Hand-over after the visit to the vegetable growers' group

They pick courgettes and cut asparagus by hand, bent double all day. They want a one-seat electric harvesting cart that straddles the row, carries the picker low over the crop and takes the produce along. Both hands must stay free for picking while it drives and steers. We expect to sell 60 a year at a middling price. The growers repair things themselves with a welder, a drill and spanners.

What it must do:
- Carry a picker of up to 120 kg, 150 kg of produce in standard 600 x 400 crates, and another 40 kg within the picker's reach.
- Run at 3.5 km/h on 24 V with 2 kW of drive, for ten hours, then charge overnight from a wall socket.
- Climb and hold on 10° slopes, fully laden, sometimes on soft soil.
- Keep its wheels off the planted beds, which are 1.0 m wide. Between the rear wheels the crop needs 0.5 m of clear height over a strip 0.65 m wide.
- Turn round within 8 m at the end of the row.
- Pass a shed door 2.1 m wide and 2.3 m high, and stand in a bay 2.8 m long.
- Weigh no more than 550 kg empty, for their trailer.
- Fit short and tall pickers: at least 200 mm of seat adjustment, both up and down and fore and aft.
- Stop if the picker gets off. With a dead battery, two people must be able to push it.

It lives outdoors in mud, rain and strong sun. Asparagus is cut before dawn, so they need light on the crop, and shade later.

Our side is the usual farm-machinery works: machining, casting and forging suppliers, sheet and tube work, welding, coating, plastics moulders, a sailmaker and an electronics assembler.

# The design

**What the field asks of the machine**

The payload is 120 + 150 + 40 = 310 kg. I estimate the empty cart at 494 kg, so it climbs with 804 kg. On 10° that asks 804 × 9.81 × sin 10° × 0.31 / 2 = 212 N m at each rear wheel. Soil that resists with a tenth of the weight raises it to about 333 N m.

I allow 1 kN on each front wheel, to be weighed later. One front wheel blocked at full drive takes 2 × 420 / 0.31 = 2.7 kN. Running into a stone at speed can exceed that; the arms and kingpins must still be worked out for it.

**1. A bridge over the bed, with the picker in front of it**

A single front wheel would run on the bed, so there are four wheels. Straight ahead, the inside faces of the tyres stand about 1,084 apart in front and 1,090 behind. Front and rear therefore follow the same bed edge.

The bridge is a welded frame on four legs. Two arms reach forward from it, and the picker sits between them. The arms are 65 x 65 x 3 tube in S355, bent at R195, three times the tube's width. Each front tyre is centred under its arm, so its weight does not twist the tube. A blocked wheel bends the arm most near the large bend: 2.71 × 0.90 − 1.0 × 0.36 = 2.1 kN m, or about 150 MPa.

**2. A motor at each rear wheel**

One motor with a through axle is simpler, but the axle would cross the crop at a height of 310. Each wheel gets its own gearmotor instead, with the motor standing upright between two legs. The leg covers leave 744 between them.

- Rated torque: 1,000 W at 2,800 rpm is 3.4 N m; × 90 × 0.75 gives 230 N m.
- Peak torque is 420 N m at the controller's current limit.
- The 5 N m spring brake holds 5 × 90 = 450 N m before friction.
- The gearing does not lock itself, so the cart can be pushed with both brakes lifted. Latched open, they would let it run away on a slope, so each lever springs back and brakes when let go. But a hand that holds one lies only about 110 above the turning tyre. A grip behind the deck has yet to be worked out, with a cable to each lever and the pull that they need.

The mounting plate is open below, so a gearmotor drops out with the batteries in place.

**3. Steering by leg**

Powered steering would free the hands too, but it still needs a foot control, and adds an actuator and its faults. Here each foot stands on a gate that swings on an upright pin. A short rod ties the gate to its kingpin.

A tie rod across the front would pass through the picker's legs. Two drag links run back just inside the arms instead, to bell cranks behind the bulkhead, and a cross rod joins those. The cranks' tails are set inward by 20°, which gives 40° on the inner wheel and 29.5° on the outer.

The kingpin is 30 thick. A blocked wheel bends it with 2.71 kN × 0.332 m = 0.9 kN m at its thrust face, about 340 MPa. That is close to the yield of S355, so it is 42CrMo4, in one piece with that face.

**4. A seat that slides on a post**

A 40 x 60 carriage runs in acetal collars inside a 60 x 80 mast. A self-locking Tr20 x 4 screw sets the height over 250. The seat slides 240 on the carriage's arm, in steps of 40, and a pin locks it. With the seat fully forward, 1,200 N acts 568 from the arm's root: 682 N m on 10.3 cm³ is 66 MPa. The pin holes lie on the arm's neutral axis.

**5. Batteries high, under the load deck**

Batteries under the seat would fill the room over the crop. Four 6 V, 240 Ah lead batteries hang in two trays at 602, and the hinged deck is their lid. Lead weighs 128 kg here, which the mass limit allows, and costs less than lithium.

The deck is 1,240 x 654 and takes two crates end to end; the rest are stacked on them. Stopped only by the latch, they would lie up to 140 behind the rear axle. A bar of folded sheet, 30 high and riveted across the deck, stops them with their middle over it. With the crates against the hinges, the front cross rail carries about 990 N over 975 between the buffers: 121 N m on about 1.2 cm³ is 101 MPa. A tray on each side of the picker holds one more crate.

**6. Pedals that decide whether it may drive**

The left sole holds down a presence pedal. It lies in series with the stop button, the key and the charger's interlock, in the contactor's coil circuit. Any of them cuts the drives and sets the brakes. The right toe works the travel pedal. A sensor under the left bell crank lets the controller share the speed between the rear wheels, up to 1 : 1.92 at full lock.

**7. A roof that lifts off**

A galvanised tube frame stands in three sockets and carries a polyester roof, three curtains and the work lamp. A ridge tube gives the cloth 7° of fall to each side. The lamp's cable has a plug beside the mast.

**Making sixty a year**

No dedicated moulds or dies pay at this volume.
- Frame, arms and gates: standard tube, sawn or bent, drilled in jigs and welded. Closed tubes that are galvanised get vents and drains.
- Cheeks, levers and lugs: laser-cut plate.
- Panels, trays and deck: laser-cut sheet, mostly folded on a press brake.
- Kingpins, hubs, pins and bushes: turned. Welded bearing seats are reamed after welding.
- Bought: gearmotors, brakes, wheels, batteries, controller, charger, pedals, seat, lead screw, ball joints, gas spring, lamp and switches.

**Cables through mud and moving feet**

The main loom is tied along the bulkhead's flange and clipped under the arms. The pedal cables run in conduit through the noses and loop to the gates near their pins, where they move least. Battery cable is 50 mm², behind a 175 A fuse.

**Order of assembly**
1. Weld and coat the chassis; fit gearmotors, hubs, covers and side panels.
2. Clamp on the wheel heads; hang the bell cranks and gates.
3. Lift in the part-wired battery bay from below; fit bulkhead, splash guard and steering rods.
4. Fit seat lift, charger, trays, seat and control box.
5. Lower in the batteries; fit the wheels.
6. Stand up the canopy, lay the main loom and close the boxes.
7. Hinge on the deck; fit the rear panel.

**Service**
- Open the deck for batteries, fuses and controller.
- Grease the kingpins, gates, bell cranks and lift bearing at their nipples.
- Set the toe by turning a rod end with its stud lifted out.

**Check against the brief**
- Hands free: met.
- Loads of 120, 150 and 40 kg: to be tested. The seat arm and deck rails worked above hold a still load, at 66 of 355 MPa and 101 of 235; fatigue at their welds is yet to be worked out, and the side trays and the welded frame still need a load test.
- 24 V, 2 kW, 3.5 km/h: met; 30 rpm on a 310 radius gives 3.5 km/h.
- Ten hours: missed at a steady 3.5 km/h on soft soil, otherwise to be tested. The batteries hold 5.8 kWh, so the average draw must stay below 576 W even if they are emptied. Soft soil takes 789 N × 0.97 m/s / 0.75 = 1.0 kW at the motor shafts, or 1.3 kW from the batteries at the motors' 80%. With 0.07 kW for brakes, contactor and lamp, and a tenth left in the cells, ten hours ask for about 15 kWh, in lithium for its mass, though dearer than lead, and a larger charger. Or does the cart mostly stand while they pick?
- Overnight charge: to be tested; 240 Ah at 25 A takes 9.6 h plus the final taper.
- 10° slope: the brakes' torque is enough for holding, 450 N m against 212; a lasting climb on field ground is missed; grip and shorter climbs are to be tested. The weight alone takes 212 of the 230 N m rated, which leaves only 1.5% of the weight for rolling resistance. On field ground the climb is therefore short-time duty, up to 333 N m on soft soil, and the motor thermistors end it. The gearmotors must sustain that, with 333 / (90 × 0.75) = 4.9 N m at the motor and at lower speed, and the controller 52 A × 333 / 230 = 75 A for each; they will be heavier and dearer.
- Wheels off a 1.0 m bed: met when running straight, with only about 42 to spare on each side. Whether legs steer that closely is to be tested; if not, the tracks must widen.
- Clear height and strip: met between the rear wheels, 597 and 744 against 500 and 650. Ahead of them the room is lower and narrower.
- Turning within 8 m: met on paper, about 7.1 m over the canopy's front corner.
- Door: met, about 1.82 m wide and 2.02 m high, in 2.1 and 2.3. Bay: met, 2.49 m long, about 2.55 m at full lock, in 2.8.
- Mass: my estimate with canopy is 494 kg, under 550; to be weighed. The stronger gearmotors, grip and damper may add 56 kg at most.
- Seat travel: met, 250 and 240 for the 200 asked.
- Stop when the picker leaves: met; the pedal opens the contactor, and the brakes give 2 × 450 / 0.31 = 2.9 kN against the slope's 1.4, as far as the tyres grip. Pushing: missed until a grip holds both brakes lifted from behind; the effort is to be tested.
- Light and shade: provided by an 18 W lamp and the roof; the light on the crop is to be measured. Outdoor use: not shown; sealing to be tested in rain and mud, and sun-proof grades of cloth and plastics to be specified.
- Price: not costed.
- Repair with welder, drill and spanners: missed in part; many screws need hex keys, so a set must come with the cart.

**What stays open**
- The kingpins stand 120 inside the tyres' centre lines, so a clod is felt in the legs. A damper on the cross rod must take up that kick, its size to be found by test. Steering at a standstill will be heavy; the leg force is to be worked out.
- The batteries lie about 100 behind the rear axle. The front is light without a picker, so the controller limits acceleration to 0.5 m/s². Parked uphill, that is no help: the bar holds the crates over the axle, but on 10° their weight still falls about 190 or more behind the tyres' contact. A test must show that a full deck cannot tip the cart back.
- At its lowest the seat carriage hangs to about 275, and the foot gates hang to 210. Both part tall plants ahead of the bridge. The side trays, at a height of 296 on rails that hang to 230, leave 555 between them there. Do your crops bear that? If not, these parts must move up or outwards.
- Full seat height takes about 62 turns of a small handwheel, with the seat empty. Is that quick enough?

The model that follows does not yet have the brake grip, the damper or the stronger gearmotors with their controller. These, the sums still owed and the tests named above hold up its release; the battery, the room for the crop and the seat lift wait for your answers.

design.py (build123d, millimetres) builds the pieces and their assembly, and ends with product, the parts list, where each made piece names the folder of its shop programs. Its other words: bodies: what moves as one, the first standing still; joins: how the copies of a body hold; joints: a tree, each at 0 in the pose drawn; stops: copies that meet at the end of a range; loops: pins that close a linkage; couples: gears, screws, belts and cables; rolls: how it runs on the floor; order: each copy with the way it comes from, and how far; show: about six seconds of the product at work; along: threaded on before the wire is fixed; seat: steadied by a rider; carries: the load of its use; yearly: how many are made in a year; spec: the ratings, loads, sizes and flows of such a product; drives: what moves each axis; tools: tool points with their payload; unit: two parts of one bought reducer or screw; harnesses: wires and cables with their ends, holds and runs, cut to length. Part 1 of 6:

FILE: design.py
"""One-seat electric harvesting cart: it straddles a row, is driven at the rear and is steered with the legs."""
from collections import namedtuple
from math import cos, degrees, dist, radians, sin, tan

from build123d import *


# The cart drives toward -y. Left and right are the picker's.
RIGHT, LEFT = SIDES = (-1, 1)
Stock = namedtuple("Stock", "w h wall")
Drilled = namedtuple("Drilled", "at along d depth kind", defaults=["plain"])
PITCH = {3: 0.5, 4: 0.7, 5: 0.8, 6: 1, 8: 1.25, 10: 1.5, 12: 1.75, 14: 1.5, 16: 2}  # M14 is the fine thread of wheel bolts
CLEAR = {3: 3.4, 4: 4.5, 5: 5.5, 6: 6.6, 8: 9, 10: 11, 12: 13.5}
RIVET_NUT, RIVET_SINK = {5: 7, 6: 9, 8: 11}, 1.5  # holes of countersunk rivet nuts, which carry the threads in tube walls
HEAD_ACCESS = 15  # lets an M8 socket head through a tube's far wall
CLINCH = {4: (5.4, 7.9, 2), 5: (6.4, 8.7, 2), 6: (8.7, 11, 4)}  # shank, body and height of self-clinching nuts
DRAIN_D, DRAIN_IN = 10, 12  # drains for the zinc bath, and how far they lie from a tube's shut end
UP, DOWN, FRONT, REAR, PLUS_X, MINUS_X = (0, 0, 1), (0, 0, -1), (0, -1, 0), (0, 1, 0), (1, 0, 0), (-1, 0, 0)
ON_FLOOR = (Align.CENTER, Align.CENTER, Align.MIN)
HANGING = (Align.CENTER, Align.CENTER, Align.MAX)

# Hollow sections to EN 10219, corner radius twice the wall
BEAM, FRAME, MAST, CARRIAGE, SEAT_ARM = Stock(100, 70, 4), Stock(65, 65, 3), Stock(60, 80, 4), Stock(40, 60, 4), Stock(60, 40, 4)
SLIDER, RAIL, BOX_POST, SOCKET, UPRIGHT = Stock(70, 50, 4), Stock(60, 60, 2), Stock(40, 40, 3), Stock(36, 36, 2.5), Stock(40, 25, 3)
BAR, HINGE_RAIL, CANOPY, DECK_RAIL, DECK_RIB = Stock(30, 30, 2), Stock(30, 30, 2), Stock(30, 30, 1.5), Stock(25, 25, 2), Stock(25, 25, 1.5)
REAR_BEAM, BATTERY_BAR = Stock(65, 65, 2.5), Stock(25, 25, 3)
PIPE_D, PIPE_WALL, PIPE_R = 20, 1.5, 40  # round tube of the canopy's ridge and the gutter's spouts

# Bridge
BRIDGE_TOP, BEAM_HALF, END_PLATE = 987, 650, 4
BEAM_Y, BEAM_Z, BEAM_UNDER = BEAM.w / 2, BRIDGE_TOP - BEAM.h / 2, BRIDGE_TOP - BEAM.h
HALF = FRAME.w / 2
SIDE_X, SIDE_Z, REAR_BEAM_Y = 487.5, BRIDGE_TOP - HALF, 750
LEG_Y, LEG_FOOT = (237.5, 577.5), 190
EYE_X, EYE_Y, EYE = 607, 70, (74, 113, 8)
BULKHEAD_HALF, BULKHEAD_FOOT, BULKHEAD_HIGH, BULKHEAD_T = 562, 665, 290, 2
BULKHEAD_SCREWS = [(s * x, 942) for s in SIDES for x in (130, 300, 460)]
LAMP_OUTLET = (-105, 700)
GUARD_T, GUARD_BOLTS = 4, [(305, 695), (545, 790)]
COVER_X, COVER_TOP, COVER_T, COVER_SCREW_Z = 372, 625, 1.5, (340, 590)
PANEL_T, SIDE_PANEL_SCREW_Z, REAR_PANEL_SCREW_X = 1.5, (610, 880), (-420, 0, 420)
REAR_PANEL_RETURN, REAR_PANEL_FOOT_SCREWS = 38, [(s * 145, 790) for s in SIDES]

# Arms
ARM_X, ARM_R, ARM_ROOT, ARM_SLOPE, ARM_FOOT_Y = 600, 195, 130, 5, -882
NOSE_Z, NOSE_REAR, NOSE_TIP, KNEE = 507.5, -835, -1477, 106
NOSE_TOP = NOSE_Z + HALF
ARM_KINK = ARM_ROOT + ARM_R * tan(radians(ARM_SLOPE / 2))
NOSE_OUTLET_Y, CABLE_HOLE, CLIP_HOLE, CLIP_FOOT = -1452, 20, 6.5, 3
CONDUIT_BORE, CONDUIT_D, ARM_CLIP_Y, CONDUIT_CLIP_Y, CONDUIT_CLIP_Z = 7.5, 10.8, (-170, -350, -530), -680, 625
ARM_TIE, ARM_TIE_Z, ARM_TIE_TURN = (4.8, 1.4), 668, 50
CONDUIT_R = ARM_R - HALF - CLIP_FOOT - CONDUIT_D / 2

# Rear drive
AXLE_Y, REAR_TYRE_R, REAR_TYRE_W, REAR_TRACK, LUGS = 370, 310, 290, 1380, 14
DRIVE_X, MOTOR_PLATE_T = SIDE_X + HALF, 8
SPIGOT_D, REDUCER_CIRCLE, WORM_AT, RATIO = 110, 170, (-65, 90), 90
MOTOR_FOOT, MOTOR_TOP, MOTOR_TURN, BRAKE_CIRCLE = 115, 375, 20, 90
BRAKE_HIGH, RELEASE_LEVER, RELEASE_TURN = 42, (115, 12, 8), 30
HUB_START, HUB_FACE, HUB_END, WHEEL_CIRCLE, PILOT_D, SHAFT_D = 105, 60, 70, 140, 94, 35  # five bolts on 140, pilot 94
HUB_PLATE_T, RIM_T = 8, 6
WHEEL_BOLT_D, RIM_HOLE, RIM_SEAT, SEAT_CONE = 14, 16, 20, 60  # rim holes with conical seats, DIN 74361
HUB_OUTLINE = [(29, 0), (30, 1), (30, 42), (34, 46), (83, 46), (84, 47), (84, HUB_FACE - 1), (83, HUB_FACE), (PILOT_D / 2 - 0.1, HUB_FACE),
               (PILOT_D / 2 - 0.1, HUB_END - 1), (PILOT_D / 2 - 1.1, HUB_END)]

# Wheel heads
KINGPIN_X, KINGPIN_Y, FRONT_TYRE_R, FRONT_TYRE_W, FRONT_TRACK = 480, -1060, 210, 116, 1200
CHEEK_T, CHEEK_HIGH, CLAMP_RISE = 6, 97, 37
HEAD_CHEEK_Y, HEAD_BOLTS = (-1270, -1010), [(-1125, CLAMP_RISE), (-1190, CLAMP_RISE), (-1255, CLAMP_RISE), (-1125, -CLAMP_RISE), (-1255, -CLAMP_RISE), (-1025, -CLAMP_RISE)]
HEAD_BOX_BOLT = (KINGPIN_Y, CLAMP_RISE)  # its weld nut, inside the head box
HEAD_Z, HEAD_TAIL, HEAD, WING_SCREW = 530, 36, Stock(80, 80, 5), (-20, 22)
SLEEVE_D, SLEEVE_BORE, SLEEVE_FOOT, SLEEVE_LONG = 45, 35, 335, 240
BUSH_SEAT, BUSH_LONG, BUSH_FLANGE, END_FLOAT = 36, 30, 3, 0.5
KINGPIN_D, KINGPIN_BAR, KINGPIN_FILLET, STUB_D = 30, 42, 1.5, 32
LEVER_T, LEVER_Z, LEVER_SEAT, LEVER_HUB = 8, 588.5, 24, (42, 46)
LEVER_HUB_Z = SLEEVE_FOOT + SLEEVE_LONG + BUSH_FLANGE + END_FLOAT
KINGPIN_FOOT = FRONT_TYRE_R - 30
INNER_LOCK, OUTER_LOCK, PEG_R, PEG_TURN, PEG_D = 40, 29.5, 58, 19, 20
FOOT_BALL, LINK_ARM, UPRIGHT_Y, UPRIGHT_TURN, UPRIGHT_HIGH = (-80, -20), 80, -(LEVER_HUB[0] + UPRIGHT.h) / 2, 35, 137
BALL_RISE, ROD_SETBACK, ROD_D = 24, 45, 18
TOP_LEVER_Z = LEVER_Z + LEVER_T + UPRIGHT_HIGH
BEARING_X, BEARING_GAP, AXLE_WASHER_T = 60, 60, 6  # 6205-2RS, 25 x 52 x 15
BEARING, BEARING_LAND, BEARING_PITCH, BEARING_BALL = (25, 52, 15), 33.6, 39, 8
STUB_OUTLINE = [(STUB_D / 2 - 1, -28), (STUB_D / 2, -27), (STUB_D / 2, BEARING_X), (12.5, BEARING_X), (12.5, 148), (11.5, 149), (8, 149), (8, 177.5), (6.5, 179)]
THRUST_FACE, SHOULDER = SLEEVE_FOOT - BUSH_FLANGE - KINGPIN_FOOT, LEVER_HUB_Z - KINGPIN_FOOT
SEAT_END = SHOULDER + LEVER_HUB[1] - 1
KINGPIN_OUTLINE = [(KINGPIN_BAR / 2 - 1, 0), (KINGPIN_BAR / 2, 1), (KINGPIN_BAR / 2, THRUST_FACE - 0.5), (KINGPIN_BAR / 2 - 0.5, THRUST_FACE),
                   (14.97, THRUST_FACE, KINGPIN_FILLET), (14.97, SHOULDER - 0.3), (14.67, SHOULDER), (11.99, SHOULDER), (11.99, SEAT_END - 0.5), (11.49, SEAT_END),
                   (8, SEAT_END), (8, SEAT_END + 28.5), (6.5, SEAT_END + 30)]
KEY, KEY_DEEP, KEY_Z = (8, 7, 40), 4, SHOULDER + 22.5  # DIN 6885 A

# Bell cranks behind the bulkhead, whose inward set gives the inner wheel the greater lock
CRANK_X, CRANK_Y, CRANK_Z, CRANK_TAIL, CRANK_SET = 445, 65, 828, 115, 20
CRANK_BOSS, CRANK_FOOT, CRANK_NIPPLE_Z = (32, 80), 818, 45
CRANK_SLEEVE, SET_SCREW_Z, SET_SCREW_LONG = (30, 90), 7, 8
PIVOT_D, PIVOT_SEAT, PIVOT_BUSH, PIVOT_FLANGE = 16, 20, 18, 2
CRANK_JOURNAL = CRANK_BOSS[1] + 2 * PIVOT_FLANGE + END_FLOAT
CRANK_PIN_HEAD = CRANK_JOURNAL + CRANK_SLEEVE[1]
CRANK_PIN_OUTLINE = [(3.9, -17), (5, -15.9), (5, 0), (7.67, 0), (7.97, 0.3), (7.97, CRANK_PIN_HEAD), (12, CRANK_PIN_HEAD), (12, CRANK_PIN_HEAD + 4.5), (11, CRANK_PIN_HEAD + 5.5)]

# Steering sensor under the left bell crank: by it the controller slows the inner rear wheel and speeds the outer
SENSOR_Z, SENSOR, SENSOR_SCREW, SENSOR_ARM, SENSOR_PIN = 760, (36, 25), 25, 32, (8, 55)
SENSOR_BRACKET_T, SENSOR_STUDS = 3, [(s * 20, -26) for s in SIDES]

# Foot gates
GATE_X, GATE_Y, GATE_TOE = ARM_X + HALF + CHEEK_T + 15, -1370, 15
GATE_CHEEK, GATE_BOLTS = 110, [(y, z) for y in (-40, 40) for z in (CLAMP_RISE, -CLAMP_RISE)]
BLOCK, BLOCK_FOOT, GATE_BAR_Z = (30, 96), 460, (442, 573)
STIRRUP_U, STIRRUP_TOP, STIRRUP_LOW, STIRRUP_R, STIRRUP_TOE = 187, 602, 225, 90, 100
ROD_LUG_Z = GATE_BAR_Z[1] + BAR.h / 2
GATE_BALL_U, FOOT_U, FOOT_BAR_Z, FOOT_BAR_END = 222, 305, 485, 395
GATE_PIN_OUTLINE = [(3.9, -19), (5, -17.9), (5, 0), (7.67, 0), (7.97, 0.3), (7.97, 159.5), (12, 159.5), (12, 164), (11, 165)]
FOOT_FLOOR, FOOT_T, FOOT_WIDE = STIRRUP_LOW + 1.5 * BAR.h, 2, 156
FOOT_REAR, HEEL_LIP = 330, 32  # the floor runs 90 past the heel and ends in a lip
TOE_BRACKET, TOE_WIDE, TOE_T, TOE_BOLT_X = Stock(50, 30, 2), 116, 3, 40
TOE_REACH, TOE_BOLTS = BAR.w / 2 + TOE_BRACKET.w, [(s * TOE_BOLT_X, k * (BAR.h / 2 + 3.5)) for s in SIDES for k in SIDES]
# The left sole rests on the presence treadle and holds it down. The right leg steers by a fixed heel rest;
# the travel treadle lies 7 behind that rest's plane, and goes down only as the toe is pointed, by 4 to 19 degrees
RAMP_Y, RAMP_LONG, RAMP_SLOPE, RAMP_BACK, RAMP_T, PEDAL_WIDE = 186, 170, 60, 70, 3, 84
SADDLE_BOLT_Y, PEDAL_UP, PEDAL_SCREWS, PEDAL_LEAD, TREADLE_PIVOT = (27, 216), 119, [(-30, -45), (30, -45)], (0, 15, -12), (0, -40, 34)
REST_Y, REST_SLOPE, REST_FACE, REST_T, REST_SCREWS = 232, 70, (6, 105), 3, [(140, 17), (205, 17)]
REST_PLAY = 0.3  # between each cheek of the heel rest and the pedal box's wall, before coating
REST_HALF = FOOT_WIDE / 2 - FOOT_T - REST_PLAY
JUNCTION_Z = 515

# Seat lift
MAST_Y, MAST_FOOT, MAST_TOP = -BULKHEAD_T - MAST.h / 2, 600, 1130
MAST_PLATE, MAST_PLATE_FOOT = (170, 10), 675
MAST_GUSSET_T, MAST_GUSSET_Z, MAST_GUSSET_Y = 6, (-125, BEAM.h - 2 * BEAM.wall), (18, 68, 122)  # from the beam's lower front edge
CLAMP_Z, CLAMP_T, CLAMP_BOLTS = (700, 928), 4, [(s * 58, z) for s in SIDES for z in (730, 898)]
CLAMP_DRAW, WELD_NUT_HIGH = 0.5, 6.5  # the clamp is this much shallower than the mast, so that its bolts squeeze
CARRIAGE_FOOT, CARRIAGE_TOP, CAP_T, NUT_HIGH, NUT_SCREW = 295, 820, 10, 35, 13
LIFT_RANGE, GUIDE_HIGH, GUIDE_Z = (-20, 230), 30, 785
# Guides and housing spigot are finished to this play on the measured tubes of each delivery; the grooves clear the mast's inside seam
GUIDE_PLAY, SEAM_GROOVE, SEAM_DEEP = 0.5, (18, 12), 2
GUIDE_OUT, GUIDE_IN = [side - 2 * MAST.wall - GUIDE_PLAY for side in MAST[:2]], [side + GUIDE_PLAY for side in CARRIAGE[:2]]
STOP_BOLT_Z = GUIDE_Z + LIFT_RANGE[0] - 4
SEAT_ARM_Z, SEAT_ARM_END, SEAT_PLATE_T, ARM_GUSSET_T = 335, -530, 5, 4
SLIDER_REAR, SLIDE, SLIDE_STEP, SEAT_PIN_Y, SEAT_PIN_D, SEAT_PIN_GRIP = -130, 240, 40, -160, 10, 60
# The slider lies on the arm's top and right side; gib screws take up the gap below and on the left
SLIDER_GAP = SLIDER.w - 2 * SLIDER.wall - SEAT_ARM.w
SLIDER_X, SLIDER_Z = SLIDER_GAP / 2, SEAT_ARM_Z - SLIDER_GAP / 2
GIB_Y, GIB_RISE, GIB_PLAY, SLIDE_STOP_Y, STOP_SLOT = (-145, -250), 15, 0.2, SEAT_ARM_END + 18, 14
SEAT_Z, SEAT_Y = SLIDER_Z + SLIDER.w / 2 + SEAT_PLATE_T, -400
SEAT_BOLTS = [(x, y) for x in (-80, 80) for y in (-55, 55)]
ARMREST_X, ARMREST_Z = 255, 605
# Seat sections: y, z of the face, its tilt, half width, half width of the flat, bolster, thickness
SEAT_ROWS = [(234, 336, 10, 124, 94, 12, 28), (226, 290, 10, 142, 108, 26, 38), (215, 228, 10, 156, 112, 42, 38), (203, 158, 10, 182, 116, 64, 38),
             (180, 88, 32, 205, 124, 84, 38), (122, 50, 72, 215, 134, 88, 34), (40, 42, 90, 215, 144, 74, 30), (-45, 42, 90, 213, 148, 56, 30),
             (-130, 42, 90, 207, 150, 34, 30), (-198, 40, 96, 178, 138, 12, 26)]
SPIGOT_R = GUIDE_OUT[0] / 2
HOUSING_OUTLINE = [(SPIGOT_R - 1, -22), (SPIGOT_R, -21), (SPIGOT_R, 0), (44, 0), (45, 1), (45, 7), (44, 8), (32, 8), (32, 42), (29, 45)]
THRUST_SEAT, THRUST_T, RACE_T = 30, 12, 3.5  # thrust ball bearing 51202, 15 x 32 x 12
HOUSING_BORE = [(8.1, -22), (7.6, -21.5), (7.6, THRUST_SEAT), (16.15, THRUST_SEAT), (16.15, 44), (17.15, 45)]
THRUST_Z, WHEEL_PIN_Z = MAST_TOP + THRUST_SEAT, MAST_TOP + 57

# Deck
DECK_HALF, DECK_FRONT, DECK_REAR, DECK_T, DECK_LIP = 620, 136, 790, 1.25, 16
DECK_TOP = BRIDGE_TOP + HINGE_RAIL.h
DECK_FRAME_Z, DECK_RAIL_Y, DECK_RIB_X = DECK_TOP - DECK_T - DECK_RAIL.h / 2, (151, 772), (-420, -210, 210, 420)
DECK_Y, DECK_RIVET_D, DECK_RIVET_Y = sum(DECK_RAIL_Y) / 2, 5, (-230, 0, 230)
FRONT_LIP, FRONT_LIP_HALF = 25, 437  # between the hinges: it keeps the crates from sliding onto the picker
CRATE_BAR, CRATE_BAR_Y, CRATE_BAR_RIVET_Y = (1200, 28, 30, 2), 570, 586  # it stops crates 400 deep with their middle over the rear axle
LATCH_Y, LATCH_SCREW, LATCH_FLANGE, LATCH_HOLE, LATCH_TURN = 725, 24, 8, 13, 90
BUFFER_HIGH, BUFFER_PLATE, BUFFER_PLATE_T = 10, 44, 6
BUFFER_Y = [y - s * (DECK_RAIL.w + BUFFER_PLATE) / 2 for s, y in zip(SIDES, DECK_RAIL_Y)]
HINGE_Y, HINGE_RISE, HINGE_LEAF, HINGE_SCREW = 133, 7, 18, 30
STRUT_X, STRUT_FOOT, STRUT_HEAD, DECK_OPEN, LUG_T, STRUT_RISE = 436, (277, 900), (600, 962), 60, 10, 9
STRUT_TUBE, STRUT_GUIDE = 285, 15  # on its lever of 149, the spring gives 52 N m against the shut deck's 58
STRUT_SHOULDER, STRUT_THREAD = 16, 13  # ISO 7379, 10 x 16
GUTTER_Y, GUTTER_HIGH, GUTTER_HALF, GUTTER_T = (110, 155), 16, SIDE_X - HALF, 1.5
SPOUT_X, SPOUT_DROP, SPOUT_RUN, SPOUT_FALL = 410, 62, 170, 5

# Side trays
RAIL_Z, RAIL_END, STRAP_T, STRAP_Y, STRAP_BOLT = 260, -740, 6, (-190, -680), 130
TRAY, TRAY_T, TRAY_SHIFT, TRAY_Y = (420, 690, 22), 1.5, -17.5, -435
TRAY_Z = RAIL_Z + RAIL.h / 2 + STRAP_T
CRATE, CRATE_Y = (400, 600, 180), -440  # Euro crate 600 x 400

# Batteries and power electrics
BATTERY, BATTERY_X, POLE, POLE_HIGH = (181, 262, 275), 270, (55, 95), 10  # BCI group GC2, 183 x 264 at most
BAY_FLOOR, BAY_T, BAY_WIDE, BAY_LIP, BAY_BOLT = 602, 3, 196, 58, 30
BATTERY_STOP, BATTERY_PAD, POCKET, BAR_HALF = (50, 20, 10), (2, 520, 20), 267, 200
BATTERY_Y = [REAR_BEAM_Y - BAY_T - POCKET / 2 - k * (POCKET + BATTERY_STOP[1]) for k in (1, 0)]
BAY_Y, HANGER_TIE = (BEAM.w + REAR_BEAM_Y) / 2, (30, 250)
TIE_Y = sum(BATTERY_Y) / 2
PLATE_T, PLATE_HALF, PLATE_BOLT_Y, PLATE_BOLT_Z = 3, BATTERY_X - BAY_WIDE / 2, (160, TIE_Y, 700), 645
PLATE_TOP, PLATE_Y = BAY_FLOOR + PLATE_T, (30, 802)
WASHER_T = 1.6  # ISO 7089, M6 and M8; at the tray stays they are shims that take up the weldment's scatter
TRAY_STAY_X, TRAY_STAY_Z, TRAY_STAY_BOLT = BATTERY_X + BAY_WIDE / 2 + WASHER_T, COVER_TOP + 1, LEG_Y[0] - HALF - PLATE_BOLT_Y[0]
STUD_HIGH = 64
CONTROLLER_AT, CONTROLLER_SCREWS = (0, 205), [(x, y) for x in (-130, 130) for y in (-60, 60)]
POWER_X, POWER_STUD, POWER_SCREW = 95, 26, 38
LINK_SPAN, LINK_WIDE, LINK_T, RING_T = 90, 20, 3, 2
CONTACTOR_Y, ISOLATOR_Y, ISOLATOR_SCREW, ISOLATOR_KNOB, TAB_Z = 376, 760, 48, 46, 34
FUSE_STUDS, FUSE_HIGH = {"30 A": 38, "175 A": 72}, 13
LOOM_X, LOOM_TIE_Y, PLUS_TIE_Y = 151, (150, 250, 350), (450, 590)
BOARD, BOARD_HOLES, STANDOFF = (120, 80, 1.6), [(x, y) for x in (-55, 0, 55) for y in (-35, 35)], 12
BOARD_CORNER = 2
CASE_AT, CASE, CASE_WALL, LID_HIGH = (-55, 600), (160, 160, 100), 3, 10
CASE_EARS, LID_SCREWS = [(s * 89, k * 55) for s in SIDES for k in SIDES], [(s * 71, k * 71) for s in SIDES for k in SIDES]
JUNCTION_BOARD_AT, ENTRY, ENTRY_Z = (0, 15, 10), (122, 20), 80
# The cable entry's bores: where they lie along it, and their sizes
ENTRY_BORES = {"J6": (-52, 5.7), "J7": (-40, 5.7), "J8": (-28, 5.6), "J5": (-14, 9.6), "J4": (1, 5.6), "J2": (15, 7.9), "J3": (31, 5.6), "minus": (44, 2.6), "plus": (54, 2.6)}

# Charger
CHARGER_AT, CHARGER = (-268, 822), (354, 74, 182)
CHARGER_SCREWS, CHARGER_OUTLET = [(x, z) for x in (-165, 165) for z in (-79, 79)], (128, -40)

# Control box
BOX, BOX_T, BOX_AT, BOX_PITCH, BOX_YAW = (192, 270, 166), 2, (-580, -730, 955), 10, -22
BOX_POST_Y, BOX_PLATE_T = -660, 5
BOX_PLATE_AT, BOX_BOLTS = (-45, 58), [(x, y) for x in (-32, 32) for y in (-42, 42)]
HOOD_FOOT = 14  # longer skirts would meet the press brake's ram
HOOD_SCREWS = [(y, z) for y in (-115, 115) for z in (35, 145)]
BOX_SILL, GASKET_T, GASKET_GAP = 25, 3, 2
GLAND_AT, PANEL_BOARD_AT = (55, 30), (0, -60)
PANEL_HOLE = 22.3  # IEC 60947-5-1
CONTROLS = {"Stop button": (0, 128), "Key switch": (58, 128), "Charge gauge": (-58, 128), "Direction switch": (58, 78), "Speed knob": (-58, 78),
            "Fault lamp": (-19, 78), "Lamp switch": (19, 78)}

# Canopy
POST_X, POST_Y, SOCKET_LONG, SOCKET_BOLT = BEAM_HALF + END_PLATE + SOCKET.w / 2, 75, 110, 91
ROOF_TOP, ROOF_HALF, ROOF_SPLAY, ROOF_RAIL, BOW_Y = 1900, 730, 7, 1450, (POST_Y, -700, -1325)
ROOF_Z, ROOF_UNDER, ROOF_REAR = ROOF_TOP - CANOPY.h / 2, ROOF_TOP - CANOPY.h, POST_Y + CANOPY.w / 2
STAY_D, STAY_FOOT, CLOTH = 14, 1055, 1
TIE_D, TIE_Z = 4, (1320, 1760)
ROOF_PITCH, SKIRT, WEBBING, ROOF_TIE_Y = 7, 45, (25, 1), range(-70, -1400, -260)
EYELET_X, EYELET, PATCH = 28, (9, 10, 18, 0.6), (96, 50)  # bore, hole, rim and its thickness
LAMP_X, LAMP_Z, LAMP = 290, 1610, (175, 60, 110)


# ---------------------------------------------------------------- sketches and features
ACROSS = {"X": Plane.YZ, "Y": Plane.ZX, "Z": Plane.XY}


def polar(r, angle):
    return r * cos(radians(angle)), r * sin(radians(angle))


def tube_section(stock, plane):
    with BuildSketch(plane) as section:
        RectangleRounded(stock.w, stock.h, 2 * stock.wall)
        RectangleRounded(stock.w - 2 * stock.wall, stock.h - 2 * stock.wall, stock.wall, mode=Mode.SUBTRACT)
    return section.sketch


def outline(corners, plane=Plane.XY):
    """A closed outline; a corner's third number is its radius."""
    points = [c[:2] for c in corners]
    clockwise = sum((b[0] - a[0]) * (b[1] + a[1]) for a, b in zip(points, points[1:] + points[:1])) > 0
    with BuildSketch(plane) as sketch:
        Polygon(*(points[::-1] if clockwise else points), align=None)
        for corner in corners:
            if len(corner) > 2:
                fillet(sketch.vertices().sort_by_distance((*corner[:2], 0))[0], corner[2])
    return sketch.sketch


def folded(skin, t, r, plane):
    """The section of a folded sheet, t thick to the left of the line skin, with inside radius r."""
    points = [Vector(*p) for p in skin]
    ways = [(b - a).normalized() for a, b in zip(points, points[1:])]
    near, far = [], []
    for point, before, after in zip(points, ways[:1] + ways, ways + ways[-1:]):
        shift = Vector(-before.Y - after.Y, before.X + after.X) * (t / (1 + before.dot(after)))
        turn = before.cross(after).Z
        radii = ((), ()) if abs(turn) < 1e-9 else ((r + t,), (r,)) if turn > 0 else ((r,), (r + t,))
        near.append((point.X, point.Y, *radii[0]))
        far.append((point.X + shift.X, point.Y + shift.Y, *radii[1]))
    return outline(near + far[::-1], plane)


def circles(centres, d, plane=Plane.XY):
    with BuildSketch(plane) as sketch:
        with Locations(*centres):
            Circle(d / 2)
    return sketch.sketch


def slots(centres, long, wide, plane=Plane.XY, turn=0):
    with BuildSketch(plane) as sketch:
        with Locations(*centres):
            SlotOverall(long, wide, rotation=turn)
    return sketch.sketch


def pads(centres, w, h, r, plane=Plane.XY):
    with BuildSketch(plane) as sketch:
        with Locations(*centres):
            RectangleRounded(w, h, r)
    return sketch.sketch


def hexagon(flats, z=0):
    with BuildSketch(Plane.XY.offset(z)) as sketch:
        RegularPolygon(flats / 2, 6, major_radius=False)
    return sketch.sketch


def pierce(sketch, depth=2500):
    extrude(sketch, amount=depth, both=True, mode=Mode.SUBTRACT)


def drill(holes):
    for hole in holes:
        extrude(circles([(0, 0)], hole.d, Plane(hole.at, z_dir=hole.along)), amount=hole.depth, mode=Mode.SUBTRACT)
        if hole.kind == "countersunk":
            with Locations(Plane(hole.at, z_dir=hole.along)):
                Cone(hole.d / 2 + RIVET_SINK, hole.d / 2, RIVET_SINK, align=ON_FLOOR, mode=Mode.SUBTRACT)


def rivet_hole(at, along, thread, wall):
    return Drilled(at, along, RIVET_NUT[thread], wall, "countersunk")


def sharp_corners(sheet, t, axis, beyond):
    """The edges through the sheet's thickness at the free corners of its flanges."""
    return [e for e in sheet.edges().filter_by(GeomType.LINE).filter_by_position(axis, beyond, beyond + 1000) if abs(e.length - t) < 1e-6]


def boss(d, start, end, at=(0, 0), plane=Plane.XY, mode=Mode.ADD):
    extrude(circles([at], d, plane.offset(start)), amount=end - start, mode=mode)


def plain_bore(d, start, end, lead=0.5):
    return [(d / 2 + lead, start), (d / 2, start + abs(lead)), (d / 2, end - abs(lead)), (d / 2 + lead, end)]


def half_section(outside, bore=None):
    return outline(outside + (bore or [(0, outside[0][1]), (0, outside[-1][1])])[::-1], Plane.XZ)


def sawn_tube(stock, axis, start, end, holes=(), mitres=()):
    """A length of hollow section; each mitre is a plane that looks at the off-cut."""
    with BuildPart() as tube:
        extrude(tube_section(stock, ACROSS[axis].offset(start)), amount=end - start)
        for mitre in mitres:
            split(bisect_by=mitre, keep=Keep.BOTTOM)
        drill(holes)
    return tube.part


def bent_pipe(points, plane):
    """Round tube along the points, which lie in the plane, with a bend at each corner."""
    with BuildPart() as pipe:
        with BuildLine(plane) as path:
            FilletPolyline(*points, radius=PIPE_R)
        with BuildSketch(Plane(path.line @ 0, z_dir=path.line % 0)):
            Circle(PIPE_D / 2)
            Circle(PIPE_D / 2 - PIPE_WALL, mode=Mode.SUBTRACT)
        sweep(path=path.line)
    return pipe.part


def turned(outside, bore=None, holes=()):
    with BuildPart() as piece:
        revolve(half_section(outside, bore), Axis.Z)
        drill(holes)
    return piece.part


def ring(bore, outside, high):
    with BuildPart() as piece:
        Cylinder(outside / 2, high, align=ON_FLOOR)
        Hole(bore / 2)
    return piece.part


# ---------------------------------------------------------------- chassis weldment
BULKHEAD_NUTS = [rivet_hole((x, -BEAM_Y, z - BEAM_Z), REAR, 6, BEAM.wall) for x, z in BULKHEAD_SCREWS]
HANGER_NUTS = [rivet_hole((s * BATTERY_X + k * BAY_BOLT, BEAM_Y, 0), FRONT, 8, BEAM.wall) for s in SIDES for k in SIDES]
REAR_PANEL_NUTS = [rivet_hole((x, HALF, 0), FRONT, 6, REAR_BEAM.wall) for x in REAR_PANEL_SCREW_X]
COVER_NUTS = {s: [rivet_hole((0, s * HALF, z - LEG_FOOT), (0, -s, 0), 6, FRAME.wall) for z in COVER_SCREW_Z] for s in SIDES}
SIDE_PANEL_NUTS = [rivet_hole((HALF, 0, z - LEG_FOOT), MINUS_X, 6, FRAME.wall) for z in SIDE_PANEL_SCREW_Z]
FRONT_BEAM_HOLES = (
    [Drilled((s * CRANK_X, CRANK_Y - BEAM_Y, BEAM.h / 2), DOWN, CRANK_SLEEVE[0] + 0.2, BEAM.h) for s in SIDES] + BULKHEAD_NUTS + HANGER_NUTS
    + [Drilled((s * ARM_X, y, z), way, CLEAR[8], BEAM.wall) for s in SIDES for y, z, way in ((-BEAM_Y, 0, REAR), (0, -BEAM.h / 2, UP))])  # vents and drains
REAR_BEAM_HOLES = (
    [Drilled((s * BATTERY_X + k * BAY_BOLT, face * HALF, BEAM_Z - SIDE_Z), (0, -face, 0), d, REAR_BEAM.wall)
     for s in SIDES for k in SIDES for face, d in zip(SIDES, (CLEAR[8], HEAD_ACCESS))] + REAR_PANEL_NUTS)
LEG_HOLES = sum(COVER_NUTS.values(), SIDE_PANEL_NUTS)
NOSE_HOLES = [Drilled((0, ARM_FOOT_Y - NOSE_TIP, HALF), DOWN, CLEAR[8], FRAME.h),  # drains the arm
              Drilled((HALF, NOSE_OUTLET_Y - NOSE_TIP, 0), MINUS_X, CABLE_HOLE, FRAME.wall)]
HINGE_HOLES = [rivet_hole((s * SIDE_X + k * HINGE_SCREW, 0, HINGE_RAIL.h / 2), DOWN, 5, HINGE_RAIL.wall) for s in SIDES for k in SIDES]
MAST_PLATE_HOLES = [Drilled((x, 0, z - MAST_PLATE_FOOT), REAR, 10, MAST_PLATE[1], "tapped") for x, z in CLAMP_BOLTS]
STRUT_LUG_HOLES = [Drilled((LUG_T / 2, 0, 0), MINUS_X, 8, LUG_T, "tapped")]
STRAP_HOLES = [Drilled((s * STRAP_BOLT, 0, STRAP_T), DOWN, 6, STRAP_T, "tapped") for s in SIDES]
BOX_PLATE_HOLES = [Drilled((x, y, 0), DOWN, 5, BOX_PLATE_T, "tapped") for x, y in BOX_BOLTS]
REDUCER_BOLTS = [polar(REDUCER_CIRCLE / 2, 60 * k - 30) for k in range(5)]
BOX_FRAME = Pos(*BOX_AT) * Rot(BOX_PITCH, 0, 0) * Rot(0, 0, BOX_YAW)


def arm_z(y):
    """Height of the arm's middle line on its sloping run."""
    return BEAM_Z + (y + ARM_KINK) * tan(radians(ARM_SLOPE))


def in_arm_bend(r, turn):
    """y and z of a point about the middle of the arm's large bend, turned forward from above it."""
    y, z = polar(r, 90 + turn)
    return ARM_FOOT_Y + ARM_R + y, arm_z(ARM_FOOT_Y) - ARM_R * tan(radians(90 - ARM_SLOPE) / 2) + z


def clip_holes(spots, along, wall):
    return [Drilled(at, along, CLIP_HOLE, wall) for at in spots]


def arm_clip_holes(*ys):
    return clip_holes([(0, y, arm_z(y) - BEAM_Z - HALF / cos(radians(ARM_SLOPE))) for y in ys], (0, *polar(1, 90 + ARM_SLOPE)), FRAME.wall)


CONDUIT_CLIP_HOLES = arm_clip_holes(CONDUIT_CLIP_Y) + clip_holes([(0, ARM_FOOT_Y + HALF, CONDUIT_CLIP_Z - BEAM_Z)], FRONT, FRAME.wall)
CLIP_HOLES = {
    "Leg": clip_holes([(-HALF, 0, 690 - LEG_FOOT)], PLUS_X, FRAME.wall),
    "Battery tray": clip_holes([(0, BEAM.w + BAY_T - BAY_Y, 92)], FRONT, BAY_T),
    "Mast post": clip_holes([(0, HALF, z) for z in (20, 105)], FRONT, FRAME.wall),
    "Arm": arm_clip_holes(*ARM_CLIP_Y),
    "Centre post": clip_holes([(0, CANOPY.h / 2, z) for z in (160, 280, 480, 680)], FRONT, CANOPY.wall),
    "Rear bow": clip_holes([(x, 0, -CANOPY.h / 2) for x in (150, 370, 590)], UP, CANOPY.wall),
    "Roof rail": clip_holes([(0, y, -CANOPY.h / 2) for y in (-150, -420, -690)], UP, CANOPY.wall),
    "Middle bow": clip_holes([(x, 0, -CANOPY.h / 2) for x in (700, 420)], UP, CANOPY.wall),
    "Lamp post": clip_holes([(CANOPY.w / 2, 0, 140)], MINUS_X, CANOPY.wall)}
BOX_POST_AT = Vector(-ARM_X, BOX_POST_Y, arm_z(BOX_POST_Y) + HALF / cos(radians(ARM_SLOPE)))


def make_front_beam():
    return sawn_tube(BEAM, "X", -BEAM_HALF, BEAM_HALF, FRONT_BEAM_HOLES)


def make_beam_end_plate():
    with BuildPart() as plate:
        extrude(pads([(0, 0)], BEAM.w, BEAM.h, 2 * BEAM.wall, Plane.YZ), amount=END_PLATE)
    return plate.part


def make_side_beam():
    return sawn_tube(FRAME, "Y", 0, REAR_BEAM_Y - BEAM.w, SIDE_BEAM_HOLES)


SIDE_BEAM_HOLES = [Drilled((0, y - BEAM.w, -HALF), UP, CLEAR[8], FRAME.wall) for y in LEG_Y]  # vents into the legs


def make_rear_beam():
    return sawn_tube(REAR_BEAM, "X", -DECK_HALF, DECK_HALF, REAR_BEAM_HOLES)


def make_leg():
    return sawn_tube(FRAME, "Z", 0, SIDE_Z - HALF - LEG_FOOT, LEG_HOLES + CLIP_HOLES["Leg"])


def make_motor_plate():
    with BuildPart() as plate:
        extrude(pads([(sum(LEG_Y) / 2 - AXLE_Y, 0)], LEG_Y[1] - LEG_Y[0] + 30, 220, 10, Plane.YZ), amount=MOTOR_PLATE_T / 2, both=True)
        # The seat is open below, so that the gearmotor drops out under the battery tray
        pierce(slots([(0, -100)], 200 + SPIGOT_D + 0.5, SPIGOT_D + 0.5, Plane.YZ, 90))
        pierce(slots([(130, 0)], 120, 56, Plane.YZ, 90))
        pierce(circles(REDUCER_BOLTS, CLEAR[10], Plane.YZ))
    return plate.part


def make_arm():
    with BuildPart() as arm:
        with BuildLine(Plane.YZ) as path:
            FilletPolyline((0, 0), (-ARM_KINK, 0), (ARM_FOOT_Y, arm_z(ARM_FOOT_Y) - BEAM_Z), (ARM_FOOT_Y, NOSE_TOP - BEAM_Z), radius=ARM_R)
        sweep(tube_section(FRAME, Plane.XZ), path.line)
        drill(CLIP_HOLES["Arm"] + CONDUIT_CLIP_HOLES)
    return arm.part


def make_nose_tube():
    return sawn_tube(FRAME, "Y", 0, NOSE_REAR - NOSE_TIP, NOSE_HOLES)


def make_knee_gusset():
    reach = KNEE * cos(radians(45))
    return sawn_tube(FRAME, "Y", -reach - 5, reach + 5, mitres=[Plane((0, s * reach, HALF), z_dir=(0, s, -1)) for s in SIDES])


def make_lifting_eye():
    wide, high, t = EYE
    with BuildPart() as eye:
        extrude(outline([(-wide / 2 - 4, 0), (wide / 2 + 4, 0), (wide / 2, high, 10), (-wide / 2, high, 10)], Plane.XZ), amount=t / 2, both=True)
        pierce(pads([(0, high - 40)], 34, 46, 5, Plane.XZ))
    return eye.part


SOCKET_HOLES = [Drilled((0, -SOCKET.h / 2, SOCKET_BOLT), REAR, CLEAR[8], SOCKET.h), Drilled((0, SOCKET.h / 2, 8), FRONT, CLEAR[5], SOCKET.wall)]


def make_canopy_socket():
    return sawn_tube(SOCKET, "Z", 0, SOCKET_LONG, SOCKET_HOLES)


def make_hinge_rail():
    return sawn_tube(HINGE_RAIL, "X", -DECK_HALF, DECK_HALF, HINGE_HOLES)


def make_mast_post():
    return sawn_tube(FRAME, "Z", 0, BEAM_UNDER - MAST_PLATE_FOOT, CLIP_HOLES["Mast post"])


def make_mast_plate():
    high = BEAM_UNDER - MAST_PLATE_FOOT
    with BuildPart() as plate:
        extrude(pads([(0, high / 2)], MAST_PLATE[0], high, 6, Plane.XZ), amount=-MAST_PLATE[1])
        pierce(pads([(s * MAST_PLATE[0] / 2, sum(CLAMP_Z) / 2 - MAST_PLATE_FOOT) for s in SIDES], 80, 110, 20, Plane.XZ))
        drill(MAST_PLATE_HOLES)
    return plate.part


def make_mast_gusset():  # laps the post's side and cradles the beam, so that the seat's moment reaches the beam's rear web
    (foot, top), (front, heel, rear) = MAST_GUSSET_Z, MAST_GUSSET_Y
    with BuildPart() as gusset:
        extrude(outline([(front, foot, 10), (heel, foot, 10), (rear, -15, 20), (rear, 20, 20), (BEAM.w + 5, top), (BEAM.w, top), (BEAM.w, 0, 2 * BEAM.wall), (front, 0)], Plane.YZ),
                amount=MAST_GUSSET_T / 2, both=True)
    return gusset.part


CRANK_SLEEVE_BORE = [Drilled((0, 0, CRANK_SLEEVE[1]), DOWN, PIVOT_D, CRANK_SLEEVE[1], "reamed")]
CRANK_SLEEVE_HOLES = [Drilled((0, -CRANK_SLEEVE[0] / 2, SET_SCREW_Z), REAR, 6, (CRANK_SLEEVE[0] - PIVOT_D) / 2, "tapped")]


def make_crank_sleeve():  # welded through the front beam; a set screw holds the crank pin in it, which draws out upward
    d, long = CRANK_SLEEVE
    return turned([(d / 2, 0), (d / 2, long)], holes=CRANK_SLEEVE_BORE + CRANK_SLEEVE_HOLES)


def make_crank_pin():
    return turned(CRANK_PIN_OUTLINE)


def make_tray_rail():
    return sawn_tube(RAIL, "Y", 0, LEG_Y[0] - HALF - RAIL_END)


def make_tray_strap():
    with BuildPart() as strap:
        extrude(pads([(0, 0)], 2 * STRAP_BOLT + 30, 45, 8), amount=STRAP_T)
        drill(STRAP_HOLES)
    return strap.part


CRATE_STOP_Y, CRATE_STOP_HIGH = -70, 150


def make_crate_stop():
    return sawn_tube(BAR, "Z", 0, CRATE_STOP_HIGH)


STRUT_LUG_RISE = DECK_FRAME_Z - DECK_RIB.h / 2 - STRUT_HEAD[1]


def make_strut_lug():
    with BuildPart() as lug:
        extrude(outline([(16, -16, 8), (-55, -16, 4), (-55, 16, 4), (16, 16, 8)], Plane.YZ), amount=LUG_T / 2, both=True)
        drill(STRUT_LUG_HOLES)
    return lug.part


def make_gutter():  # catches the rain from the hinge gap; the side beams shut its ends
    front, rear = GUTTER_Y
    with BuildPart() as gutter:
        extrude(folded([(front, GUTTER_HIGH), (front, 0), (rear, 0), (rear, GUTTER_HIGH - 2)], GUTTER_T, 2, Plane.YZ), amount=GUTTER_HALF, both=True)
        pierce(circles([(s * SPOUT_X, (front + rear) / 2) for s in SIDES], PIPE_D + 0.2))
    return gutter.part


SPOUT_PATH = [(0, 0), (0, -SPOUT_DROP), (SPOUT_RUN, -SPOUT_DROP - SPOUT_RUN * tan(radians(SPOUT_FALL)))]


def make_gutter_spout():  # leads the rain out under the side beam, clear of the bell crank
    return bent_pipe(SPOUT_PATH, Plane.XZ)


def make_deck_lug():
    with BuildPart() as lug:
        extrude(outline([(-16, -16, 8), (16, -16, 8), (25, STRUT_LUG_RISE), (-25, STRUT_LUG_RISE)], Plane.YZ), amount=LUG_T / 2, both=True)
        drill(STRUT_LUG_HOLES)
    return lug.part


def make_box_post():
    under = Plane(Pos(-BOX_POST_AT) * BOX_FRAME * Pos(0, 0, -BOX_PLATE_T))
    return sawn_tube(BOX_POST, "Z", -10, 60, mitres=[Plane((0, 0, 0), z_dir=(0, sin(radians(ARM_SLOPE)), -cos(radians(ARM_SLOPE)))), under])


def make_box_plate():
    with BuildPart() as plate:
        extrude(pads([(0, 0)], 86, 106, 8), amount=-BOX_PLATE_T)
        pierce(circles([(0, 0)], 8))
        drill(BOX_PLATE_HOLES)
    return plate.part


# ---------------------------------------------------------------- panels, trays and deck
BULKHEAD_TIE_X, BULKHEAD_TIE_Y = (260, 380, 500), 29


def make_bulkhead():
    def raised(points):
        return [(x, z - BULKHEAD_FOOT) for x, z in points]
    with BuildPart() as sheet:
        extrude(folded([(-BULKHEAD_T, BULKHEAD_HIGH), (-BULKHEAD_T, 0), (50, 0)], BULKHEAD_T, 2, Plane.YZ), amount=BULKHEAD_HALF, both=True)
        pierce(circles(raised(BULKHEAD_SCREWS), 7, Plane.XZ))
        pierce(circles(raised(CLAMP_BOLTS), 12, Plane.XZ))
        pierce(circles(raised(GUARD_BOLTS), CLEAR[8], Plane.XZ))
        pierce(circles(raised([(CHARGER_AT[0] + x, CHARGER_AT[1] + z) for x, z in CHARGER_SCREWS]), 6.4, Plane.XZ))
        pierce(slots(raised([(CHARGER_AT[0] + CHARGER_OUTLET[0], CHARGER_AT[1] + CHARGER_OUTLET[1])]), 54, 28, Plane.XZ))
        pierce(circles(raised([LAMP_OUTLET]), CABLE_HOLE, Plane.XZ))
        pierce(circles(raised([(CRANK_X + x, SENSOR_Z + z) for x, z in SENSOR_STUDS]), 6, Plane.XZ))
        # Windows for the drag links
        pierce(pads(raised([(s * BULKHEAD_HALF, CRANK_Z + BALL_RISE + 16) for s in SIDES]), 150, 72, 12, Plane.XZ))
        # Bridges for cable ties
        pierce(slots([(s * x, BULKHEAD_TIE_Y + 7 * k) for x in BULKHEAD_TIE_X for s in SIDES for k in SIDES], 10, 4), 5)
    return sheet.part


def make_splash_guard():
    corners = [(285, 734, 4), (470, 734, 110), (566, 830, 40), (566, 900, 4), (640, 900, 4), (640, 982, 4), (712, 982, 10), (806, 860, 20), (750, 330, 20), (285, 330, 20)]
    with BuildPart() as guard:
        extrude(outline([(x, z - BULKHEAD_FOOT, r) for x, z, r in corners], Plane.XZ), amount=GUARD_T)
        pierce(circles([(x, z - BULKHEAD_FOOT) for x, z in GUARD_BOLTS], 11, Plane.XZ))
    return guard.part


def make_leg_cover():
    half, deep, high = (LEG_Y[1] - LEG_Y[0]) / 2 + HALF + COVER_T, SIDE_X + 22 - COVER_X, COVER_TOP - LEG_FOOT
    with BuildPart() as cover:
        extrude(folded([(deep, half), (0, half), (0, -half), (deep, -half)], COVER_T, 2, Plane.XY), amount=high)
        pierce(pads([(deep, 0)], 120, 2 * (RAIL_Z + RAIL.h / 2 + 12 - LEG_FOOT), 8, Plane.XZ))
        pierce(circles([(SIDE_X - COVER_X, z - LEG_FOOT) for z in COVER_SCREW_Z], 7, Plane.XZ))
    return cover.part


SIDE_PANEL_FOOT = 440


def make_side_panel():
    top, waist = SIDE_Z - SIDE_PANEL_FOOT, BAY_FLOOR - SIDE_PANEL_FOOT
    front, rear = LEG_Y[0] - 25, REAR_BEAM_Y - 10
    with BuildPart() as panel:
        extrude(outline([(front, 0, 8), (LEG_Y[1] + 25, 0, 8), (rear, waist, 8), (rear, top, 8), (front, top, 8)], Plane.YZ), amount=PANEL_T / 2, both=True)
        pierce(circles([(y, z - SIDE_PANEL_FOOT) for y in LEG_Y for z in SIDE_PANEL_SCREW_Z], 7, Plane.YZ))
        pierce(slots([(AXLE_Y + WORM_AT[1], REAR_TYRE_R + MOTOR_TOP + BRAKE_HIGH + RELEASE_LEVER[2] / 2 - SIDE_PANEL_FOOT)], 90, 14, Plane.YZ))  # for the brake lever
    return panel.part


def make_rear_panel():
    high = SIDE_Z + 15 - BAY_FLOOR
    with BuildPart() as panel:
        extrude(folded([(-REAR_PANEL_RETURN, -PANEL_T), (PANEL_T, -PANEL_T), (PANEL_T, high)], PANEL_T, 2, Plane.YZ), amount=DRIVE_X, both=True)
        pierce(slots([(x, y - REAR_BEAM_Y - FRAME.w) for x, y in REAR_PANEL_FOOT_SCREWS], 9, CLEAR[5], turn=90), 5)
        pierce(circles([(x, SIDE_Z - BAY_FLOOR) for x in REAR_PANEL_SCREW_X], 7, Plane.XZ))
        pierce(circles([(POWER_X, PLATE_T + TAB_Z)], ISOLATOR_KNOB + 4, Plane.XZ))
        pierce(slots([(x, z) for x in (-BATTERY_X, 0, BATTERY_X) for z in (240, 260, 280)], 140, 8, Plane.XZ))
    return panel.part


def make_side_tray():
    wide, long, lip = TRAY
    with BuildPart() as tray:
        extrude(folded([(-wide / 2, lip), (-wide / 2, 0), (wide / 2, 0), (wide / 2, lip)], TRAY_T, 2, Plane.XZ), amount=long / 2 - 5, both=True)
        extrude(folded([(-long / 2, lip), (-long / 2, 0), (long / 2, 0), (long / 2, lip)], TRAY_T, 2, Plane.YZ), amount=wide / 2 - 5, both=True)
        fillet(sharp_corners(tray, TRAY_T, Axis.Z, lip - 1), 8)
        pierce(circles([(s * STRAP_BOLT - TRAY_SHIFT, y - TRAY_Y) for s in SIDES for y in STRAP_Y], 7))
    return tray.part


def make_battery_tray():
    half, wide, high = (REAR_BEAM_Y - BEAM.w) / 2, BAY_WIDE / 2, BEAM_Z + 18 - BAY_FLOOR
    with BuildPart() as tray:
        extrude(folded([(-half, high), (-half, 0), (half, 0), (half, high)], BAY_T, 3, Plane.YZ), amount=wide - 8, both=True)
        for s in SIDES:  # the hangers narrow to pass the bell cranks
            pierce(outline([(s * wide, 110), (s * 46, 180), (s * 46, high + 1), (s * wide, high + 1)], Plane.XZ))
        extrude(folded([(-wide, BAY_LIP), (-wide, 0), (wide, 0), (wide, BAY_LIP)], BAY_T, 3, Plane.XZ), amount=half - 8, both=True)
        pierce(circles([(s * BAY_BOLT, BEAM_Z - BAY_FLOOR) for s in SIDES], 9.5, Plane.XZ))
        pierce(slots([(22 * k, 50) for k in range(-3, 4)], 56, 8, Plane.XZ, 90))
        pierce(slots([(HANGER_TIE[0] + 5 * k, HANGER_TIE[1]) for k in SIDES], 10, 4, Plane.XZ, 90))  # bridge for a cable tie
        pierce(circles([hole.at[::2] for hole in CLIP_HOLES["Battery tray"]], CLIP_HOLE, Plane.XZ))
        pierce(circles([(y - BAY_Y, PLATE_BOLT_Z - BAY_FLOOR) for y in PLATE_BOLT_Y], 7, Plane.YZ))
        pierce(circles([(0, TIE_Y - BAY_Y)], 10.5), 5)
        pierce(pads([(0, y - BAY_Y) for y in BATTERY_Y], 124, 210, 20), 5)  # drains
    return tray.part

def make_tray_stay():  # keeps the battery bay from swinging
    with BuildPart() as stay:
        extrude(folded([(0, 34), (0, 0), (SIDE_X - HALF - TRAY_STAY_X, 0)], BAY_T, 3, Plane.XZ), amount=TRAY_STAY_BOLT + 20, both=True)
        pierce(slots([(s * TRAY_STAY_BOLT, PLATE_BOLT_Z - TRAY_STAY_Z) for s in SIDES], 9, 7, Plane.YZ))
    return stay.part


def make_battery_stop():
    with BuildPart() as stop:
        Box(*BATTERY_STOP, align=ON_FLOOR)
    return stop.part


def make_battery_pad():
    t, long, high = BATTERY_PAD
    with BuildPart() as pad:
        extrude(pads([(0, 0)], long, high, 3, Plane.YZ), amount=t / 2, both=True)
    return pad.part


def make_copper_link():
    with BuildPart() as link:
        extrude(slots([(0, 0)], LINK_SPAN + LINK_WIDE, LINK_WIDE, turn=90), amount=LINK_T)
        pierce(circles([(0, s * LINK_SPAN / 2) for s in SIDES], CLEAR[8]))
    return link.part


BATTERY_BAR_HOLES = [Drilled((0, 0, BATTERY_BAR.h / 2), DOWN, CLEAR[8], BATTERY_BAR.h)]


def make_battery_bar():
    return sawn_tube(BATTERY_BAR, "Y", -BAR_HALF, BAR_HALF, BATTERY_BAR_HOLES)


POWER_SCREWS = ([(CONTROLLER_AT[0] + x, CONTROLLER_AT[1] + y) for x, y in CONTROLLER_SCREWS]
                + [(POWER_X + s * x, y) for x, y in ((POWER_SCREW, CONTACTOR_Y), (ISOLATOR_SCREW, ISOLATOR_Y)) for s in SIDES]
                + [(CASE_AT[0] + x, CASE_AT[1] + y) for x, y in CASE_EARS])


def make_controller_plate():  # its front wall rises to the bulkhead and keeps the crop out of the bay
    front, rear = (y - BAY_Y for y in PLATE_Y)
    with BuildPart() as plate:
        extrude(folded([(-PLATE_HALF, BAY_LIP), (-PLATE_HALF, 0), (PLATE_HALF, 0), (PLATE_HALF, BAY_LIP)], PLATE_T, 4, Plane.XZ.offset(-rear)), amount=rear - front - 8)
        extrude(folded([(front, BULKHEAD_FOOT - BAY_FLOOR - 2), (front, 0), (rear, 0)], PLATE_T, 4, Plane.YZ), amount=PLATE_HALF - 8, both=True)
        pierce(circles([(y - BAY_Y, PLATE_BOLT_Z - BAY_FLOOR) for y in PLATE_BOLT_Y], 7, Plane.YZ))
        pierce(circles([(x, y - BAY_Y) for x, y in POWER_SCREWS + REAR_PANEL_FOOT_SCREWS], 6.4))
        for s, rows in zip(SIDES, (LOOM_TIE_Y, PLUS_TIE_Y)):  # bridges for cable ties
            pierce(slots([(s * (LOOM_X - 3) + k * 5, y - BAY_Y) for y in rows for k in SIDES], 10, 4.5, turn=90), 5)
    return plate.part


DECK_RIVETS = [(x, DECK_Y + y) for x in (*DECK_RIB_X, 0) for y in DECK_RIVET_Y]
CRATE_BAR_RIVETS = [(x, CRATE_BAR_RIVET_Y) for x in (*DECK_RIB_X, 0)]


def make_deck():  # galvanised sheet, riveted to its frame after that is hot-dipped
    deep = DECK_REAR - DECK_FRONT
    with BuildPart() as deck:
        extrude(folded([(-DECK_HALF, DECK_LIP), (-DECK_HALF, 0), (DECK_HALF, 0), (DECK_HALF, DECK_LIP)], DECK_T, 2, Plane.XZ), amount=5 - deep)
        extrude(folded([(0, 0), (deep, 0), (deep, DECK_LIP)], DECK_T, 2, Plane.YZ), amount=DECK_HALF - 5, both=True)
        pierce(pads([(0, 0)], 2 * FRONT_LIP_HALF + 6, 12, 1))  # reliefs beside the front lip
        extrude(folded([(0, FRONT_LIP), (0, 0), (10, 0)], DECK_T, 2, Plane.YZ), amount=FRONT_LIP_HALF, both=True)
        fillet(sharp_corners(deck, DECK_T, Axis.Z, DECK_LIP - 1), 8)
        pierce(circles([(x, y - DECK_FRONT) for x, y in DECK_RIVETS + CRATE_BAR_RIVETS], DECK_RIVET_D))
        pierce(circles([(0, LATCH_Y - DECK_FRONT)], LATCH_HOLE))
        pierce(circles([(s * LATCH_SCREW, LATCH_Y - DECK_FRONT) for s in SIDES], CLEAR[5]))
        pierce(circles([(hole.at[0], DECK_RAIL_Y[0] - DECK_FRONT) for hole in HINGE_HOLES], CLEAR[6]))
    return deck.part


DECK_RAIL_HOLES = [rivet_hole((s * SIDE_X + k * HINGE_SCREW, 0, DECK_RAIL.h / 2), DOWN, 5, DECK_RAIL.wall) for s in SIDES for k in SIDES]


def make_deck_rail():
    return sawn_tube(DECK_RAIL, "X", 6 - DECK_HALF, DECK_HALF - 6, DECK_RAIL_HOLES)


def make_deck_rear_rail():
    return sawn_tube(DECK_RAIL, "X", 6 - DECK_HALF, DECK_HALF - 6)


BUFFER_PLATE_HOLES = [Drilled((0, 0, 0), UP, 6, BUFFER_PLATE_T, "tapped")]


def make_buffer_plate():  # joins a rail to the outer rib
    inner, half = DECK_RIB_X[-1] + DECK_RIB.w / 2 - SIDE_X, BUFFER_PLATE / 2
    with BuildPart() as plate:
        extrude(outline([(inner, -half, 4), (half, -half, 4), (half, half, 4), (inner, half, 4)]), amount=BUFFER_PLATE_T)
        drill(BUFFER_PLATE_HOLES)
    return plate.part


RIB_HALF = (DECK_RAIL_Y[1] - DECK_RAIL_Y[0] - DECK_RAIL.w) / 2
DECK_RIB_HOLES = [Drilled((0, s * (RIB_HALF - DRAIN_IN), -DECK_RIB.h / 2), UP, DRAIN_D, DECK_RIB.wall) for s in SIDES]
